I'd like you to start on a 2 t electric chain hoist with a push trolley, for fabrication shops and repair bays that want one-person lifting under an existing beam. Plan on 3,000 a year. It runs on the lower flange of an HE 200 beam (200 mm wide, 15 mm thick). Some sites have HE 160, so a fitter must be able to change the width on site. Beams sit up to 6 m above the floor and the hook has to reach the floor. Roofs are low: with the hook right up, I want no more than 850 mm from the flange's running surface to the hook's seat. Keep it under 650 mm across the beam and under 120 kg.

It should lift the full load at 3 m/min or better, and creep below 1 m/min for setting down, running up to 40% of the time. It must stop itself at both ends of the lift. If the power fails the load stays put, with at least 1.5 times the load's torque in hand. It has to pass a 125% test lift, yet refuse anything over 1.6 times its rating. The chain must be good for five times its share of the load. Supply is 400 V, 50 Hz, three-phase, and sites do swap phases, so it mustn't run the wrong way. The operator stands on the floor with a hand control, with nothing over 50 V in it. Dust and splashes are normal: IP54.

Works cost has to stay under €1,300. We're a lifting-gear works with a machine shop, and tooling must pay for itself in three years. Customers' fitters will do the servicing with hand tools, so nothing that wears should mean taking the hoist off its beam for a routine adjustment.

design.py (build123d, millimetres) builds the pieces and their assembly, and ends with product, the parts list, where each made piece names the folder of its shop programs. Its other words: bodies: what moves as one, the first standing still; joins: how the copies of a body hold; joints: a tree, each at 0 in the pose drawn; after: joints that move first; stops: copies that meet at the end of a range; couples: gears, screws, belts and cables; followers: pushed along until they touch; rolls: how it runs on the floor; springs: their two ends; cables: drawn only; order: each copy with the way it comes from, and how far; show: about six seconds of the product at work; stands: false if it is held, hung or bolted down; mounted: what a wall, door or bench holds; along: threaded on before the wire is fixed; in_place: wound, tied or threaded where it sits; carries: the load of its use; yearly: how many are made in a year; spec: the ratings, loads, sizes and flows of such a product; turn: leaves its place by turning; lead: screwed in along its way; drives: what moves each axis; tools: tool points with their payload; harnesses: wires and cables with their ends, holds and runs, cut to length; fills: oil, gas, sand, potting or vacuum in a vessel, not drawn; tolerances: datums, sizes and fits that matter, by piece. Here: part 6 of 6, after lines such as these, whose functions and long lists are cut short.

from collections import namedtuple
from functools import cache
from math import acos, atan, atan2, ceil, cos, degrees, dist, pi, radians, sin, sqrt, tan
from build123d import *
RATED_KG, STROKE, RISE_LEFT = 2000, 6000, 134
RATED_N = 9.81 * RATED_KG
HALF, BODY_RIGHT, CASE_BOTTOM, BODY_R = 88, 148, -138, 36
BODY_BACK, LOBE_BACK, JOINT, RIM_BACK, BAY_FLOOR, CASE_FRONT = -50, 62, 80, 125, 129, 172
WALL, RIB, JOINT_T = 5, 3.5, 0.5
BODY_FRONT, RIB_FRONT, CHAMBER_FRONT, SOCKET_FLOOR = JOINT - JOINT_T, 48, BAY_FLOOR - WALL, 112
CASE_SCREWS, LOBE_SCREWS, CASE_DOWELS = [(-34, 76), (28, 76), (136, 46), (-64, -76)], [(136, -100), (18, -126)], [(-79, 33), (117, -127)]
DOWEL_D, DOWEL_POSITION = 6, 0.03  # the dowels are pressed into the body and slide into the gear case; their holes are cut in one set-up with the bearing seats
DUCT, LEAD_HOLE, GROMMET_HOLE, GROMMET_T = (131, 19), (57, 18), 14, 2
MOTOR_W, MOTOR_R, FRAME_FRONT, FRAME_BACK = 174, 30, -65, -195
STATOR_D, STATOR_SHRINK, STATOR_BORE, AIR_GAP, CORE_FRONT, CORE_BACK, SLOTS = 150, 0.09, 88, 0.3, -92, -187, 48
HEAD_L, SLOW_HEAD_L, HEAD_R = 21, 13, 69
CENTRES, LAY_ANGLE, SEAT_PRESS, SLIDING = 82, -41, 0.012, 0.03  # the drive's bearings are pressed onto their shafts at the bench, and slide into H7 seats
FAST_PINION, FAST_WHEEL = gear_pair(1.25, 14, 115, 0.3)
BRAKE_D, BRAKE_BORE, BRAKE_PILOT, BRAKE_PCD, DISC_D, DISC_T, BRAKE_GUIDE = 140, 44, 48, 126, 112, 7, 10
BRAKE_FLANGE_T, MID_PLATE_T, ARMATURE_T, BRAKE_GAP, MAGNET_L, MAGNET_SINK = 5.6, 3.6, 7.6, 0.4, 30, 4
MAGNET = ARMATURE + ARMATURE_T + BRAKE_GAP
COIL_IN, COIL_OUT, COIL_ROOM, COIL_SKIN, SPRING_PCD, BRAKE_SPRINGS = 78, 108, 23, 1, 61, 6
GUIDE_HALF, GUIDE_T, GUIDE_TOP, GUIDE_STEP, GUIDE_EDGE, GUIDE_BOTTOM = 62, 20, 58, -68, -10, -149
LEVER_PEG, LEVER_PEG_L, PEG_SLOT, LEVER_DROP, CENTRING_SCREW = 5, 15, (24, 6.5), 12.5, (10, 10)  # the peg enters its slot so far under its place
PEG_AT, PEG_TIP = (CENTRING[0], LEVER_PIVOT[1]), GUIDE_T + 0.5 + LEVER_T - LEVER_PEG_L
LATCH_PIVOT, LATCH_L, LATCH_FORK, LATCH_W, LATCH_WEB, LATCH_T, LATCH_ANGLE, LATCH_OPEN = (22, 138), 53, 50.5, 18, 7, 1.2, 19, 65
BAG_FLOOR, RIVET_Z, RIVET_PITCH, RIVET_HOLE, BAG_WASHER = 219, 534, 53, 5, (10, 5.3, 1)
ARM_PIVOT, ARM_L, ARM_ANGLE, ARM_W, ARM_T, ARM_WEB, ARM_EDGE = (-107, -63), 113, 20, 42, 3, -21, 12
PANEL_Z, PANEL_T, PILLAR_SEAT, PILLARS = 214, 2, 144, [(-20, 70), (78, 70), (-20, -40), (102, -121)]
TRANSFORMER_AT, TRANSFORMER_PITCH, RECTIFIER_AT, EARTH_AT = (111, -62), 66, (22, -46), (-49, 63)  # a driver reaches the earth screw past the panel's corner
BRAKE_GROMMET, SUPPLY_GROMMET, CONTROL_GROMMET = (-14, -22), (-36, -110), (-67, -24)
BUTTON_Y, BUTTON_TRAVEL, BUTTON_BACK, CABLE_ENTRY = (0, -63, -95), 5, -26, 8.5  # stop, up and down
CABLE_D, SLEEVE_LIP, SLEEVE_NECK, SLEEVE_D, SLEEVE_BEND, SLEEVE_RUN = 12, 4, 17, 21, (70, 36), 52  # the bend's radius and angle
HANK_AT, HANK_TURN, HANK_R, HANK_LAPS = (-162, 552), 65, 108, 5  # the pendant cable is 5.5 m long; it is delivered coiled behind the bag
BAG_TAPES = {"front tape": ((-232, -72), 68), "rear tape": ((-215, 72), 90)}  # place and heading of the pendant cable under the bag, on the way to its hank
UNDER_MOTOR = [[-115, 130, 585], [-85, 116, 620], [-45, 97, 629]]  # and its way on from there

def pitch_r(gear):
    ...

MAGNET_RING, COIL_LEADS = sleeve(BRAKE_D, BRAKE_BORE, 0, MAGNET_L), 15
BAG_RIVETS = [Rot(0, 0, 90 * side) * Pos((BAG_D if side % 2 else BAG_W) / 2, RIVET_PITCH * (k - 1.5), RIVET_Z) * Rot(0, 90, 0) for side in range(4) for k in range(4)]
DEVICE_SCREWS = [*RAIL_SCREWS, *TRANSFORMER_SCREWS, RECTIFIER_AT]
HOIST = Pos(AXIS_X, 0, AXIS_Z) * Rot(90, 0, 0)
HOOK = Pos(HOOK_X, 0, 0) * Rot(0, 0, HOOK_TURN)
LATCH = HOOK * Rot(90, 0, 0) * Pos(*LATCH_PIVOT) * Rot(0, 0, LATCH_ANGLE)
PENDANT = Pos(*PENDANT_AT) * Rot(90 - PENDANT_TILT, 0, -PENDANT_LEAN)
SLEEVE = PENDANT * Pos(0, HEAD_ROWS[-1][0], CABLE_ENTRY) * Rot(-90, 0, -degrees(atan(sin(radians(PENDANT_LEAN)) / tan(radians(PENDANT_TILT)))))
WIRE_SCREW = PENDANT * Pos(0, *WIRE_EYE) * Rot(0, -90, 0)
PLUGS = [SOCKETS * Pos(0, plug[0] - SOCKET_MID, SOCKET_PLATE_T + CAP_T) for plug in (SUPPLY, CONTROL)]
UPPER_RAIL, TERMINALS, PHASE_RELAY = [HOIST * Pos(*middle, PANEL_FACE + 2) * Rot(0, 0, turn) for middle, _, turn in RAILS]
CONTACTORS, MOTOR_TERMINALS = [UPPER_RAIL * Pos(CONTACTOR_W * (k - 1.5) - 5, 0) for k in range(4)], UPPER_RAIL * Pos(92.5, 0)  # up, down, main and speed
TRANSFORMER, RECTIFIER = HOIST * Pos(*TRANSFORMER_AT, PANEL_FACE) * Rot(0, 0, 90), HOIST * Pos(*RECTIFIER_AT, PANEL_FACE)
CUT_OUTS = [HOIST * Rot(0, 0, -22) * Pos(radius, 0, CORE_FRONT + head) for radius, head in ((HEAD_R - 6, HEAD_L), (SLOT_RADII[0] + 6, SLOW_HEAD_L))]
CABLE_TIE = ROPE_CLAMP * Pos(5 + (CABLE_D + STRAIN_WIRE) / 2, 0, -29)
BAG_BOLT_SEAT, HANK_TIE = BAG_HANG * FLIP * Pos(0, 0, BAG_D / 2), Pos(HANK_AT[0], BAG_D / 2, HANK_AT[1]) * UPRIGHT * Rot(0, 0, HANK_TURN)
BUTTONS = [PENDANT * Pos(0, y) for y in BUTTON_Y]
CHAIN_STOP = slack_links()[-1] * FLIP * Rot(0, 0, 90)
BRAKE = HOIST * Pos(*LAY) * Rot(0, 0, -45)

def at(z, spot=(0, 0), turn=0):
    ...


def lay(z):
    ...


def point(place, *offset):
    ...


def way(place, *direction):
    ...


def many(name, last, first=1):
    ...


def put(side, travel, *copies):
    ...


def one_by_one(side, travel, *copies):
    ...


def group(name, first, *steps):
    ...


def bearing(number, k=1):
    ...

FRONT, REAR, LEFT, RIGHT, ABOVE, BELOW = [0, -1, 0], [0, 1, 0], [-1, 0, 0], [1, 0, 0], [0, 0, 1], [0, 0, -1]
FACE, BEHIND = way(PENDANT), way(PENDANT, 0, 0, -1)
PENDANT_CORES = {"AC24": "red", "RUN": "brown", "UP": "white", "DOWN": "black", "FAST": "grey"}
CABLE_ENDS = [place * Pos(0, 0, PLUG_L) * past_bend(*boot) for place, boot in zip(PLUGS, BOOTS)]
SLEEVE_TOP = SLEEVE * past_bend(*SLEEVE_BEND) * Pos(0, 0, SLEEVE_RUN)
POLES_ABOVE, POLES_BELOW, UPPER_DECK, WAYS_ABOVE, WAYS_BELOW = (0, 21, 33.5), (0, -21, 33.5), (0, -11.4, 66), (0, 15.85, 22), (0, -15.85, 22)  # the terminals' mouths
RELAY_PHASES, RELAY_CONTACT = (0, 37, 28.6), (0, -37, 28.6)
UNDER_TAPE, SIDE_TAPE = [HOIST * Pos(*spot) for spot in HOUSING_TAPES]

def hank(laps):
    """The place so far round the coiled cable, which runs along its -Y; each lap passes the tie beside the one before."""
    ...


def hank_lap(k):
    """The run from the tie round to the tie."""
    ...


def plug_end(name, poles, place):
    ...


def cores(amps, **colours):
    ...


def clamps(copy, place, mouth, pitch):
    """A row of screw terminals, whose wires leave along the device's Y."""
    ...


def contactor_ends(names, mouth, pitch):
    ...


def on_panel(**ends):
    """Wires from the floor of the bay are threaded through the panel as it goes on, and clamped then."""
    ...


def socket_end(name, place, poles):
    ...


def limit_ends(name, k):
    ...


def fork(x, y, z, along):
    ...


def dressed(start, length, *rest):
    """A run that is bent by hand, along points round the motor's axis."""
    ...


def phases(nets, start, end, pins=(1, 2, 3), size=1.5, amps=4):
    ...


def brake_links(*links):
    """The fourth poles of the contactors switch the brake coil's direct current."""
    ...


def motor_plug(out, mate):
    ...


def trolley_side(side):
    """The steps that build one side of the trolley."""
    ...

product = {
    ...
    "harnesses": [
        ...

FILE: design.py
        {"name": "Pendant", "after": "@head",
         "ends": {"plug": {**plug_end("Control", 5, CABLE_ENDS[1]), "fitted_in_place": True, "after": "Control plug-1"},
                  "strip": {"by": "strip", "body": "pendant", "at": point(SLEEVE, 0, 0, -20), "along": way(SLEEVE, 0, 0, -1)},
                  **{name: {"on": copy, "by": "solder", "at": point(button, 0, 0, BUTTON_BACK), "out": BEHIND, "row": way(PENDANT, 1, 0, 0), "pitch": 5}
                     for name, copy, button in zip(("stop", "up", "down"), ("Stop button-1", *many("Push button", 2)), BUTTONS)}},
         "holds": {"tie": {"by": "Cable tie-1", "at": point(CABLE_TIE), "along": BELOW, "after": "Cable tie-1"},
                   "under tape": {"by": "tape", "on": "Body-1", "at": point(UNDER_TAPE), "along": way(Rot(0, 0, -45), 1, 0, 0), "after": "Cable tie-1"},
                   "side tape": {"by": "tape", "on": "Gear case-1", "at": point(SIDE_TAPE), "along": BELOW, "after": "Cable tie-1"},
                   "sleeve": {"by": "Cable sleeve-1", "at": point(SLEEVE_TOP, 0, 0, -SLEEVE_LIP / 2), "along": way(SLEEVE_TOP, 0, 0, -1)},
                   **{f"lap {k}": {"by": "Hank tie-1", "at": point(hank(k)), "along": way(HANK_TIE, 0, -1, 0), "after": "Hank tie-1"} for k in range(HANK_LAPS + 1)},
                   **{name: {"by": "tape", "on": "Bag bottom-1", "at": [*spot, BAG_FLOOR - CABLE_D / 2], "along": way(Rot(0, 0, heading), 1, 0, 0), "after": "Cable tie-1"}
                      for name, (spot, heading) in BAG_TAPES.items()},  # they stow the cable, and come off when it is let down
                   "upper fork": {"at": point(PENDANT, 0, 42, -17), "along": way(PENDANT, 0, -2, -1)}, "lower fork": {"at": point(PENDANT, 4, -30, -35), "along": way(PENDANT, 0, -1, 0)}},
         "runs": [["plug", 335, "tie", 166, "front tape", 147, "rear tape", 398, point(hank(-1 / 8)), "lap 0", *[leg for k in range(HANK_LAPS) for leg in hank_lap(k)], 296, *UNDER_MOTOR, "under tape",
                   350, point(at(5, (BODY_RIGHT + 30, -45))), point(at(55, (BODY_RIGHT + 20, 45))), "side tape", 277, "sleeve", 114, "strip"],
                  ["strip", 51, "upper fork", 53, "stop"], ["upper fork", 85, point(PENDANT, 12, 0, -32), "lower fork", 40, "up"], ["lower fork", 80, point(PENDANT, 12, -66, -35), "down"]],
         "cables": [{"kind": "5x0.75 rubber cable", "d": CABLE_D, "from": "plug", "to": "strip", "cores": cores(0.5, **PENDANT_CORES)}],
         "wires": [[net, a, b, f"0.75 mm2 {PENDANT_CORES[net]} flex", 0.5] for net, a, b in (
             ("AC24", "strip.1", "stop.1"), ("RUN", "strip.2", "stop.2"), ("RUN", "stop.2", "up.1"), ("RUN", "up.1", "down.1"),
             ("UP", "strip.3", "up.2"), ("DOWN", "strip.4", "down.2"), ("FAST", "strip.5", "up.3"), ("FAST", "up.3", "down.3"))]},
        {"name": "Motor leads", "after": "@stator",
         "ends": {"fast": {"on": "Stator winding-1", "by": "lead", "at": point(at(CORE_FRONT + HEAD_L, turn=40), HEAD_R - 6, 0, 1.5), "out": way(at(0, turn=40), 0, -1, 0), "row": way(at(0, turn=40), 1, 0, 0)},
                  "slow": {"on": "Slow winding-1", "by": "lead", "at": point(at(CORE_FRONT + SLOW_HEAD_L, turn=18), 53, 0, 0), "out": FRONT, "row": ABOVE},
                  **{name: {"on": copy, "by": "lead", "at": point(place, 0, 10, 2), "out": way(place, 0, 1, 0), "row": way(place, 1, 0, 0)}
                     for name, copy, place in zip(("fast cut-out", "slow cut-out"), many("Thermal cut-out", 2), CUT_OUTS)},
                  "plug": {**motor_plug(LEFT, "Motor link.plug"), "fitted_in_place": True}},
         "holds": {"head": fork(*LEAD_HOLE, FRAME_FRONT + 6, FRONT)},
         "runs": [dressed("fast", 28, "head"), dressed("slow", 22, "head"), dressed("fast cut-out", 36, "head"), dressed("slow cut-out", 40, "head"),
                  {**dressed("head", 46, (*LEAD_HOLE, BODY_BACK + 6), "plug"), "cover": "sleeve"}],
         "wires": [*phases("U1 V1", "slow", "plug", size=0.75, amps=2.4), *phases("U2 V2 W", "fast", "plug", (6, 7, 8), 0.75), ["W", "slow.3", "fast.3", "0.75 mm2 grey 600 V", 2.4],
                   *[[net, a, b, "0.5 mm2 white 600 V", 0.3] for net, a, b in (
                       ("RUN", "fast cut-out.1", "plug.5"), ("COOL", "fast cut-out.2", "slow cut-out.1"), ("MAIN", "slow cut-out.2", "plug.10"))]]},
        {"name": "Motor link", "after": "@lever",  # it is laid while the body's pocket is open
         "ends": {"plug": motor_plug(RIGHT, "Motor leads.plug"),
                  "speed": {**clamps("Speed contactor-1", CONTACTORS[3], POLES_ABOVE, 10), "after": "@panel"},
                  "terminals": {**clamps("Motor terminals-1", MOTOR_TERMINALS, WAYS_ABOVE, 5), "after": "@panel"}},
         "holds": {"fork": fork(100, 68, 228, FRONT)},
         "runs": [{**dressed("plug", 290, (*DUCT, -10), (*DUCT, BAY_FLOOR), (101, 66, 205), "fork"), "cover": "sleeve"},
                  dressed("fork", 36, "speed"), dressed("fork", 51, (105, 53, 238), (126, 53, 240), "terminals")],
         "wires": [*[[net, end, f"plug.{pin}", f"0.75 mm2 {colour} 600 V", amps] for net, end, pin, colour, amps in (  # the speed contactor's outer poles are NO, its inner ones NC
                       ("U2", "speed.1", 6, "brown", 4), ("U1", "speed.2", 1, "brown", 2.4), ("V1", "speed.3", 2, "black", 2.4), ("V2", "speed.4", 7, "black", 4), ("W", "terminals.1", 8, "grey", 4))],
                   ["RUN", "terminals.2", "plug.5", "0.5 mm2 white 600 V", 0.3], ["MAIN", "terminals.3", "plug.10", "0.5 mm2 white 600 V", 0.3]]},
        {"name": "Brake leads", "after": "@panel",
         "ends": {"coil": {"on": "Brake coil-1", "by": "lead", "at": point(BRAKE, COIL_SKIN - COIL_OUT / 2, 0, MAGNET + COIL_LEADS), "out": way(BRAKE, -1, 0, 0), "row": FRONT},
                  "rectifier": clamps("Rectifier-1", RECTIFIER * Pos(0, -26), (-11, 20, 14), 5)},
         "runs": [{"via": ["coil", 110, point(BRAKE, -BRAKE_D / 2 - 8, 0, MAGNET + COIL_LEADS), *[point(at(PANEL_Z + z, BRAKE_GROMMET)) for z in (-8, 8)], "rectifier"], "dressed": True}],
         "wires": [[net, f"coil.{p}", f"rectifier.{p}", f"0.5 mm2 {colour} 600 V", 0.25] for p, (net, colour) in enumerate((("B+", "red"), ("B-", "blue")), 1)]},
        {"name": "Inlet", "after": "@sockets",
         "ends": {"socket": socket_end("Supply", PLUGS[0], 4), **on_panel(terminals=clamps("Terminal block-1", TERMINALS, WAYS_BELOW, 6.2)),
                  "earth": {"on": "Earth screw-1", "by": "ring M5", "at": point(at(PILLAR_SEAT, EARTH_AT)), "out": BELOW, "row": FRONT, "after": "Earth screw-1"}},
         "holds": {"fork": fork(-52, 20, 172, FRONT)},
         "runs": [dressed("socket", 54, "fork"), dressed("earth", 43, "fork"), dressed("fork", 208, (-48, 10, 196), *[(*SUPPLY_GROMMET, z) for z in (196, 228)], "terminals")],
         "wires": [*phases("L1 L2 L3", "socket", "terminals"), *[["PE", end, "earth.1", "1.5 mm2 green-yellow 600 V"] for end in ("socket.4", "terminals.4")]]},
        {"name": "Upper links", "after": "Terminal block-1",
         "ends": contactor_ends(("up", "down", "main"), POLES_ABOVE, 10),
         "holds": {"fork": fork(7.5, 66, 251.5, ABOVE)},
         "runs": [dressed("down", 23, "fork"), dressed("fork", 74, (-37.5, 76, 251.5), "up"), dressed("fork", 74, (52.5, 76, 251.5), "main")],
         "wires": [*phases("R S T", "main", "down"), *phases("R S T", "down", "up"), *brake_links(("BK2", "main.4", "down.4"), ("BK2", "down.4", "up.4"))]},
        {"name": "Lower links", "after": "Terminal block-1",
         "ends": {**contactor_ends(("up", "down", "main", "speed"), POLES_BELOW, 10), "terminals": clamps("Terminal block-1", TERMINALS * Pos(-3.1, 0), WAYS_ABOVE, 6.2),
                  "rectifier": clamps("Rectifier-1", RECTIFIER * Pos(0, -26), (5.5, 20, 14), 5), "primary": clamps("Transformer-1", TRANSFORMER, (0, 8, 55), 10),
                  "relay": clamps("Phase relay-1", PHASE_RELAY, RELAY_PHASES, 5), "common": clamps("Motor terminals-1", MOTOR_TERMINALS * Pos(-5, 0), WAYS_BELOW, 5)},
         "holds": {name: fork(x, -34, 251.5, RIGHT) for name, x in (("a", -20), ("b", 22), ("c", 70))} | {"d": fork(78, -58, 266, BELOW)},
         "runs": [dressed("terminals", 40, "a"), dressed("up", 37, "a"), dressed("a", 42, "b"), dressed("down", 35, "b"), dressed("b", 31, "rectifier"), dressed("b", 48, "c"),
                  dressed("main", 37, "c"), dressed("c", 44, "speed"), dressed("c", 31, "d"), dressed("d", 25, "primary"), dressed("d", 87, (82, -88, 264), (104, -98, 256), (104, -111.5, 247), "relay"),
                  dressed("c", 74, (100, -24, 240), (122.5, -14, 240), "common")],
         "wires": [*phases("L1 L2 L3", "terminals", "main"), *phases("U V W", "up", "down", (3, 2, 1)), *phases("U V", "up", "speed", (2, 3)),
                   *[[net, a, b, f"1.5 mm2 {colour} 600 V", 4] for net, a, b, colour in (("U", "down.3", "speed.1", "brown"), ("V", "down.2", "speed.4", "black"), ("W", "down.1", "common.1", "grey"))],
                   *phases("L1 L2", "main", "primary", size=0.75, amps=0.1), *phases("L1 L2", "primary", "relay", size=0.75, amps=0.1), ["L3", "main.3", "relay.3", "0.75 mm2 grey 600 V", 0.1],
                   ["U", "speed.1", "rectifier.1", "0.75 mm2 brown 600 V", 0.25], ["V", "speed.4", "rectifier.2", "0.75 mm2 black 600 V", 0.25],
                   *brake_links(("BK1", "rectifier.4", "main.4"), ("BK3", "up.4", "down.4"), ("BK3", "down.4", "rectifier.3"))]},
        {"name": "Controls", "after": "@sockets",  # on a contactor's upper deck, 1 and 2 are the coil, 3 and 4 the interlock
         "ends": {"socket": socket_end("Control", PLUGS[1], 5), **limit_ends("top", 1), **limit_ends("foot", 2),
                  **on_panel(**contactor_ends(("up", "down", "main", "speed"), UPPER_DECK, 8), terminals=clamps("Motor terminals-1", MOTOR_TERMINALS * Pos(2.5, 0), WAYS_BELOW, 5),
                             secondary=clamps("Transformer-1", TRANSFORMER, (0, -8, 55), 10), relay=clamps("Phase relay-1", PHASE_RELAY, RELAY_CONTACT, 5),
                             earth=clamps("Terminal block-1", TERMINALS * Pos(9.3, 0), WAYS_ABOVE, 6.2))},
         "holds": {"fork": fork(-66, -50, 176, ABOVE), "limits": fork(-42, -84, 180, BELOW), **{name: fork(x, -22, 284, RIGHT) for name, x in (("a", -52), ("b", -10), ("c", 36), ("d", 80), ("e", 112))}},
         "runs": [dressed("socket", 48, "fork"), dressed("fork", 33, "foot in"), dressed("fork", 44, "limits"), dressed("limits", 51, "top in"), dressed("limits", 40, "top out"), dressed("limits", 31, "foot out"),
                  dressed("fork", 130, *[(*CONTROL_GROMMET, z) for z in (190, 270)], "a"), dressed("a", 33, "up"), dressed("a", 42, "b"), dressed("b", 34, "down"), dressed("b", 46, "c"),
                  dressed("c", 34, "main"), dressed("c", 44, "d"), dressed("d", 34, "speed"), dressed("d", 32, "e"), dressed("e", 54, "terminals"), dressed("e", 61, (137, -40, 277), "secondary"),
                  dressed("b", 114, (-12, -70, 270), (-12, -111.5, 247), "relay"), dressed("a", 57, (-40, -30, 262), "earth")],
         "wires": [[net, a, b, f"0.5 mm2 {'blue' if net == 'COM' else 'red'}", 0.5] for net, a, b in (
             ("SEC", "secondary.1", "relay.1"), ("AC24", "relay.2", "socket.1"), ("RUN", "socket.2", "terminals.1"), ("MAIN", "terminals.2", "main.1"), ("FAST", "socket.5", "speed.1"),
             ("UP", "socket.3", "top in.1"), ("UP1", "top out.1", "down.3"), ("UP2", "down.4", "up.1"),
             ("DOWN", "socket.4", "foot in.1"), ("DOWN1", "foot out.1", "up.3"), ("DOWN2", "up.4", "down.1"),
             ("COM", "secondary.2", "speed.2"), ("COM", "speed.2", "main.2"), ("COM", "main.2", "down.2"), ("COM", "down.2", "up.2"))]
                  + [["COM>PE", "secondary.2", "earth.1", "0.75 mm2 green-yellow 600 V"]]},
    ],
    "order": [
        {"put": ["Body-1"]},
        *one_by_one(BELOW, 220, "Rear chain guide-1", "Front chain guide-1"), put(BELOW, 140, "Chain anchor-1"), put(ABOVE, 70, "Hanger-1"), put(REAR, 100, *many("Load pin", 3)),
        put(FRONT, 50, "Wheel seal-1"),
        group("load wheel", "Load wheel-1", put(FRONT, 70, *bearing(6008, 1)), put(REAR, 20, *bearing(6008, 2)), put(FRONT, 10, "Pinion seal-1")),
        put(REAR, 150, "@load wheel"), put(BELOW, 140, "Stripper-1"), put(REAR, 70, *many("Guide screw", 2), *many("Stripper screw", 2)),
        put(BELOW, 100, *many("Ledge screw", 2)), put(BELOW, 100, "Centring spring-1", *many("Limit screw", 2)),
        group("lever", "Limit lever-1", put(REAR, 20, "Lever peg-1")), {"put": ["@lever"], "path": [[0, 0, -LEVER_DROP], [0, PEG_TIP - GUIDE_T - 1, 0], [0, 0, -100]]},
        *one_by_one(BELOW, 70, "Centring spring-2", "Centring screw-1"),
        group("slow stage", "Layshaft-1", put(REAR, 20, *bearing(6204, 1)), put(FRONT, 160, "Layshaft circlip-1"),  # pliers close it as it enters the body
              *[put(way(lay(0), s, 0, 0), 10, f"Layshaft key-{k}") for k, s in ((1, 1), (2, -1))], put(way(at(0, turn=LAY_ANGLE), -1, 0, 0), 30, "Load gear-1")),
        group("clutch wheel", "Clutch wheel-1", put(FRONT, 20, "Clutch bush-1")),
        *one_by_one(FRONT, 120, "@slow stage", "Gear circlip-1", "Clutch hub-1", "Clutch lining-1", "@clutch wheel"),
        *one_by_one(FRONT, 90, "Clutch lining-2", "Clutch hub-2", "Disc spring-1", "Disc spring-2", "Pressure ring-1"), put(FRONT, 70, *bearing(6204, 2)),
        put(FRONT, 20, *many("Case dowel", 2)), *one_by_one(FRONT, 120, "Joint gasket-1", "Gear case-1"), put(FRONT, 110, *many("Case screw", 6)),
        group("pinion", "Pinion shaft-1", put(FRONT, 20, *bearing(6202)), put(FRONT, 10, "Pinion circlip-1")), put(FRONT, 70, "Bearing circlip-1"),
        {**put(FRONT, 240, "@pinion"), "lead": 2 * pi * pitch_r(FAST_PINION) / tan(radians(FAST_PINION.helix)), "at": point(HOIST)},  # it turns into mesh as it slides in
        *one_by_one(FRONT, 60, "Bearing circlip-2", "Sealing cap-1"),
        # The cage is cast in the unground core; the bore is ground, the shaft pressed in, and then the outside is ground between its centres and the rotor balanced
        group("rotor", "Rotor core-1", put(FRONT, 120, "Rotor cage-1"), put(FRONT, 190, "Rotor shaft-1"), put(FRONT, 40, *bearing(6204, 3)),
              put(REAR, 60, *bearing(6203)), *one_by_one(FRONT, 30, "Coupling-1", "Coupling pad-1")),
        group("motor frame", "Motor frame-1", put(LEFT, 20, "Stator pin-1")),
        group("stator", "Stator core-1", put(FRONT, 120, *many("Slot liner", SLOTS)), {"put": ["Stator winding-1"], "in_place": "wound"}, put(FRONT, 130, *many("Slot separator", SLOTS)),
              {"put": ["Slow winding-1"], "in_place": "wound"}, put(FRONT, 130, *many("Slot wedge", SLOTS)), put(FRONT, 20, *many("Thermal cut-out", 2)),
              put(REAR, 150, "@motor frame"), put(LEFT, 10, "Motor rating plate-1"), put(LEFT, 10, *many("Grooved pin", 2))),
        group("motor", "Motor shield-1", put(REAR, 40, "Large grommet-1"), put(REAR, 70, "@rotor"), put(REAR, 200, "@stator"),
              *one_by_one(REAR, 80, "Wave washer-1", "End shield-1", "Fan-1", "Fan circlip-1", "Fan cover-1")),
        put(REAR, 60, "@motor"), put(REAR, 40, *many("Shield screw", 2)), put(REAR, 240, *many("Motor screw", 4)),
        group("sleeve", "Seal sleeve-1", put(FRONT, 10, "Sleeve O-ring-1")), *one_by_one(FRONT, 60, "Layshaft seal-1", "@sleeve"),
        *one_by_one(BELOW, 20, "Oil plug ring-1", "Oil plug-1"), *one_by_one(RIGHT, 20, "Oil plug ring-2", "Oil plug-2"), *one_by_one(ABOVE, 20, "Breather ring-1", "Breather plug-1"), put(REAR, 20, "Eye bolt-1"),
        group("limit shaft", "Limit shaft-1", put(FRONT, 20, "Limit cam-1"), put(RIGHT, 20, "Cam pin-1")),
        put(FRONT, 170, "@limit shaft"), put(BELOW, 30, "Limit shaft clip-1"),
        *[put(FRONT, 40, f"Limit switch-{k}", f"Limit plunger-{k}") for k in (1, 2)], put(FRONT, 40, *many("Switch screw", 4)),
        *[{"put": [f"Layshaft key-{k}"], "path": [way(lay(0), 5 * s, 0, 0), way(lay(0), 0, 0, 50)]} for k, s in ((3, 1), (4, -1))],
        *[group(f"brake disc {k}", f"Brake disc-{k}", put(REAR, 10, f"Brake lining-{2 * k - 1}"), put(FRONT, 10, f"Brake lining-{2 * k}")) for k in (1, 2)],
        *one_by_one(FRONT, 50, "Brake flange-1", "Brake hub-1", "Clutch nut-1", "@brake disc 1", "Brake middle plate-1", "@brake disc 2", "Brake armature-1"),
        group("coil", "Coil former-1", {"put": ["Brake coil-1"], "in_place": "wound"}),
        group("magnet", "Brake magnet-1", *one_by_one(REAR, 30, "Coil washer-1", "@coil"), {"put": ["Coil potting-1"], "in_place": "poured"}, put(REAR, 30, *many("Brake spring", 6), *many("Brake sleeve", 4))),
        put(FRONT, 30, "@magnet"), put(FRONT, 80, *many("Brake screw", 4)),
        group("sockets", "Socket plate-1", *[put(LEFT, 60, f"Supply {part}-1", f"Control {part}-1") for part in ("socket cap", "socket")], put(LEFT, 50, *many("Socket screw", 6))),
        *one_by_one(LEFT, 30, "Socket gasket-1", "@sockets"), *[put(LEFT, 20, *many(name, 4)) for name in ("Socket plate washer", "Socket plate screw")],
        *one_by_one(FRONT, 90, "Earth lock washer-1", "Earth screw-1"), put(FRONT, 90, *many("Pillar", 4)),
        group("reversing pair", "Contactor-1", *one_by_one(RIGHT, 10, "Contactor interlock-1", "Contactor-2")),
        group("panel", "Control panel-1", put(REAR, 10, *many("Clinch nut", len(DEVICE_SCREWS))), put(FRONT, 20, "Contactor rail-1", "Terminal rail-1", "Relay rail-1", "Transformer-1", "Rectifier-1", "Small grommet-1", *many("Large grommet", 3, 2)),
              put(FRONT, 70, *many("Pan screw M4", len(DEVICE_SCREWS))), *one_by_one(FRONT, 70, "@reversing pair", "Contactor-3", "Speed contactor-1", "Motor terminals-1", "Phase relay-1", "Terminal block-1")),
        put(FRONT, 20, "@panel"), put(FRONT, 90, *many("Pan screw M5", 4)),
        *one_by_one(FRONT, 140, "Cover gasket-1", "Control cover-1", "Hoist rating plate-1"), *[put(FRONT, 150, *many(name, 4)) for name in ("Cover washer", "Cover screw")],
        group("hook", "Hook-1", put(way(LATCH), 20, "Latch spring-1"),
              {"put": ["Latch-1"], "turn": {"at": point(LATCH), "axis": way(LATCH), "angle": -25}, "path": [way(LATCH, 14, 0, 0), way(LATCH, 0, 0, 30)]}, put(way(LATCH), 30, "Latch rivet-1"),
              put(ABOVE, 40, "Thrust bearing seat-1", "Thrust bearing balls-1", "Thrust bearing washer-1"), put(ABOVE, 30, "Hook nut-1"), put(way(HOOK, 0, -1, 0), 40, "Hook nut pin-1")),
        group("block", "Rear block half-1", *one_by_one(FRONT, 70, "Idler axle-1", "Needle cage-2", "Needle cage-1", "Idler-1", "@hook", "Front block half-1"), put(FRONT, 50, "Block screw-1", *many("Ear screw", 2)),
              put(REAR, 20, "Grease nipple-1"), put(ABOVE, 20, *many("Buffer spring", 2)), put(ABOVE, 20, "Striker disc-1")),
        put(BELOW, 20, "@block"), *one_by_one(ABOVE, 60, "Buffer spring-3", "Slack striker-1"),
        {"put": ["Load chain-1", "Slack chain-1"], "in_place": "threaded"}, *one_by_one(REAR, 110, "Chain pin-1", "Anchor lock washer-1", "Anchor screw-1"),
        put(BELOW, 40, *many("Chain stop", 2)), *[{"put": [copy], "path": [way(CHAIN_STOP, 0, 0, out), [0, 0, -40]]} for copy, out in (("Stop screw-1", 35.5), ("Stop nut-1", -13.5))],
        put(way(at(0, turn=-ARM_ANGLE), -1, 0, 0), 40, "Bag arm-1"), put(FRONT, 58, "Arm bolt-1"), put(REAR, 20, "Lock nut M8-1"), put(BELOW, 30, "Arm spacer-1"),
        group("cloth", "Chain bag-1", put(BELOW, 30, "Bag bottom-1"), put(ABOVE, 30, "Bag hem-1")),
        group("bag", "Bag rim-1", put(BELOW, 50, "@cloth"),
              *[put(way(BAG_RIVETS[k], 0, 0, side), 15, *[copy for name in names for copy in many(name, k + 4, k + 1)])
                for k in range(0, 16, 4) for side, *names in ((-1, "Bag washer"), (1, "Bag rivet", "Rivet mandrel"))]),
        put(BELOW, 360, "@bag"), group("rear spacer", "Bag spacer-2", put(REAR, 30, "Bag link-1")), *one_by_one(ABOVE, 60, "Bag spacer-1", "@rear spacer"),
        put(REAR, 20, "Bag bolt washer-1"), put(REAR, 235, "Bag bolt-1"), put(FRONT, 20, "Lock nut M8-2"),
        put(FRONT, 230, *many("Load bolt", 2)), *trolley_side(0), *trolley_side(1),
        group("head", "Pendant head-1", put(way(SLEEVE), 30, "Cable sleeve-1"), put(way(SLEEVE, 0, 0, -1), 80, "Cable clamp-1", "Head gasket-1")),
        group("back", "Pendant back-1", put(FACE, 30, "Back gasket-1")),
        group("pendant", "Pendant front-1", put(FACE, 60, "Stop button-1", "Stop head-1"), *[put(FACE, 60, f"Push button-{k}", f"Button cap-{k}") for k in (1, 2)],
              put(BEHIND, 50, *many("Button nut", 3)), {"put": ["@head"], "path": [way(PENDANT, 0, 0, -4), way(PENDANT, 0, 60, 0)]}, put(BEHIND, 30, *many("Pendant screw", 6, 5)),
              put(way(PENDANT, 0, -0.3, -1), 40, "@back"), put(BEHIND, 50, *many("Pendant screw", 4)), put(way(WIRE_SCREW), 30, "Wire screw-1"), put(way(WIRE_SCREW, 0, 0, -1), 20, "Wire nut-1"),
              put(FACE, 20, "Wire ferrule-1")),
        put(BELOW, 20, "@pendant"), put(REAR, 20, "Hank tie-1"), put(FRONT, 20, "Rope clamp-1", "Cable tie-1"),
        *[put(LEFT, 40, f"{name} plug-1", f"{name} plug boot-1") for name in ("Supply", "Control")],
    ],
    "show": [
        {"move": {"latch": LATCH_OPEN, "swivel": 40}, "seconds": 0.5},
        {"move": {"latch": 0, "swivel": 360}, "seconds": 0.9},
        {"move": {"down button": BUTTON_TRAVEL, "brake": BRAKE_GAP}, "seconds": 0.2},
        {"move": {"load wheel": 450}, "seconds": 1.6},
        {"move": {"down button": 0, "brake": 0}, "seconds": 0.2},
        {"move": {"up button": BUTTON_TRAVEL, "brake": BRAKE_GAP}, "seconds": 0.2},
        {"move": {"load wheel": 0}, "seconds": 1.6},
        {"move": {"up button": 0, "brake": 0}, "seconds": 0.2},
        {"move": {"stop button": BUTTON_TRAVEL}, "seconds": 0.2},
        {"move": {"roll": 300}, "seconds": 1.4},
    ],
    "tolerances": {name: {"general": "ISO 2768-mK", "datums": [[0, HALF - WALL / 2, face], *[[*spot, dowel] for spot in CASE_DOWELS]],
                          "features": [{"at": [*spot, dowel], "size": "H7", "position": DOWEL_POSITION} for spot in CASE_DOWELS]}
                   for name, face, dowel in (("Body", BODY_FRONT, JOINT - 5), ("Gear case", JOINT, JOINT + 5))},
    # The mass is an estimate, with oil and chain.
    "spec": {"grams": 100000, "size": [450, 574, 1024], "volts": 400, "watts": 1500, "ip": 54,
             "mates": [["Wheel axle-1", "shaft seat 6205"], ["Trolley wheel-1", "housing seat 6205"], ["Load wheel-1", "shaft seat 6008"], ["Motor shield-1", "housing seat 6008"],
                       ["Pinion shaft-1", "shaft seat 6202"], ["Clutch hub-1", "keyed hub 20"], ["Pendant front-1", "22 hole"]],
             "work": [{"drive": "load wheel", "by": "motor", "out": "lift", "travel": STROKE, "newtons": RATED_N, "rated": 450000}]},
}
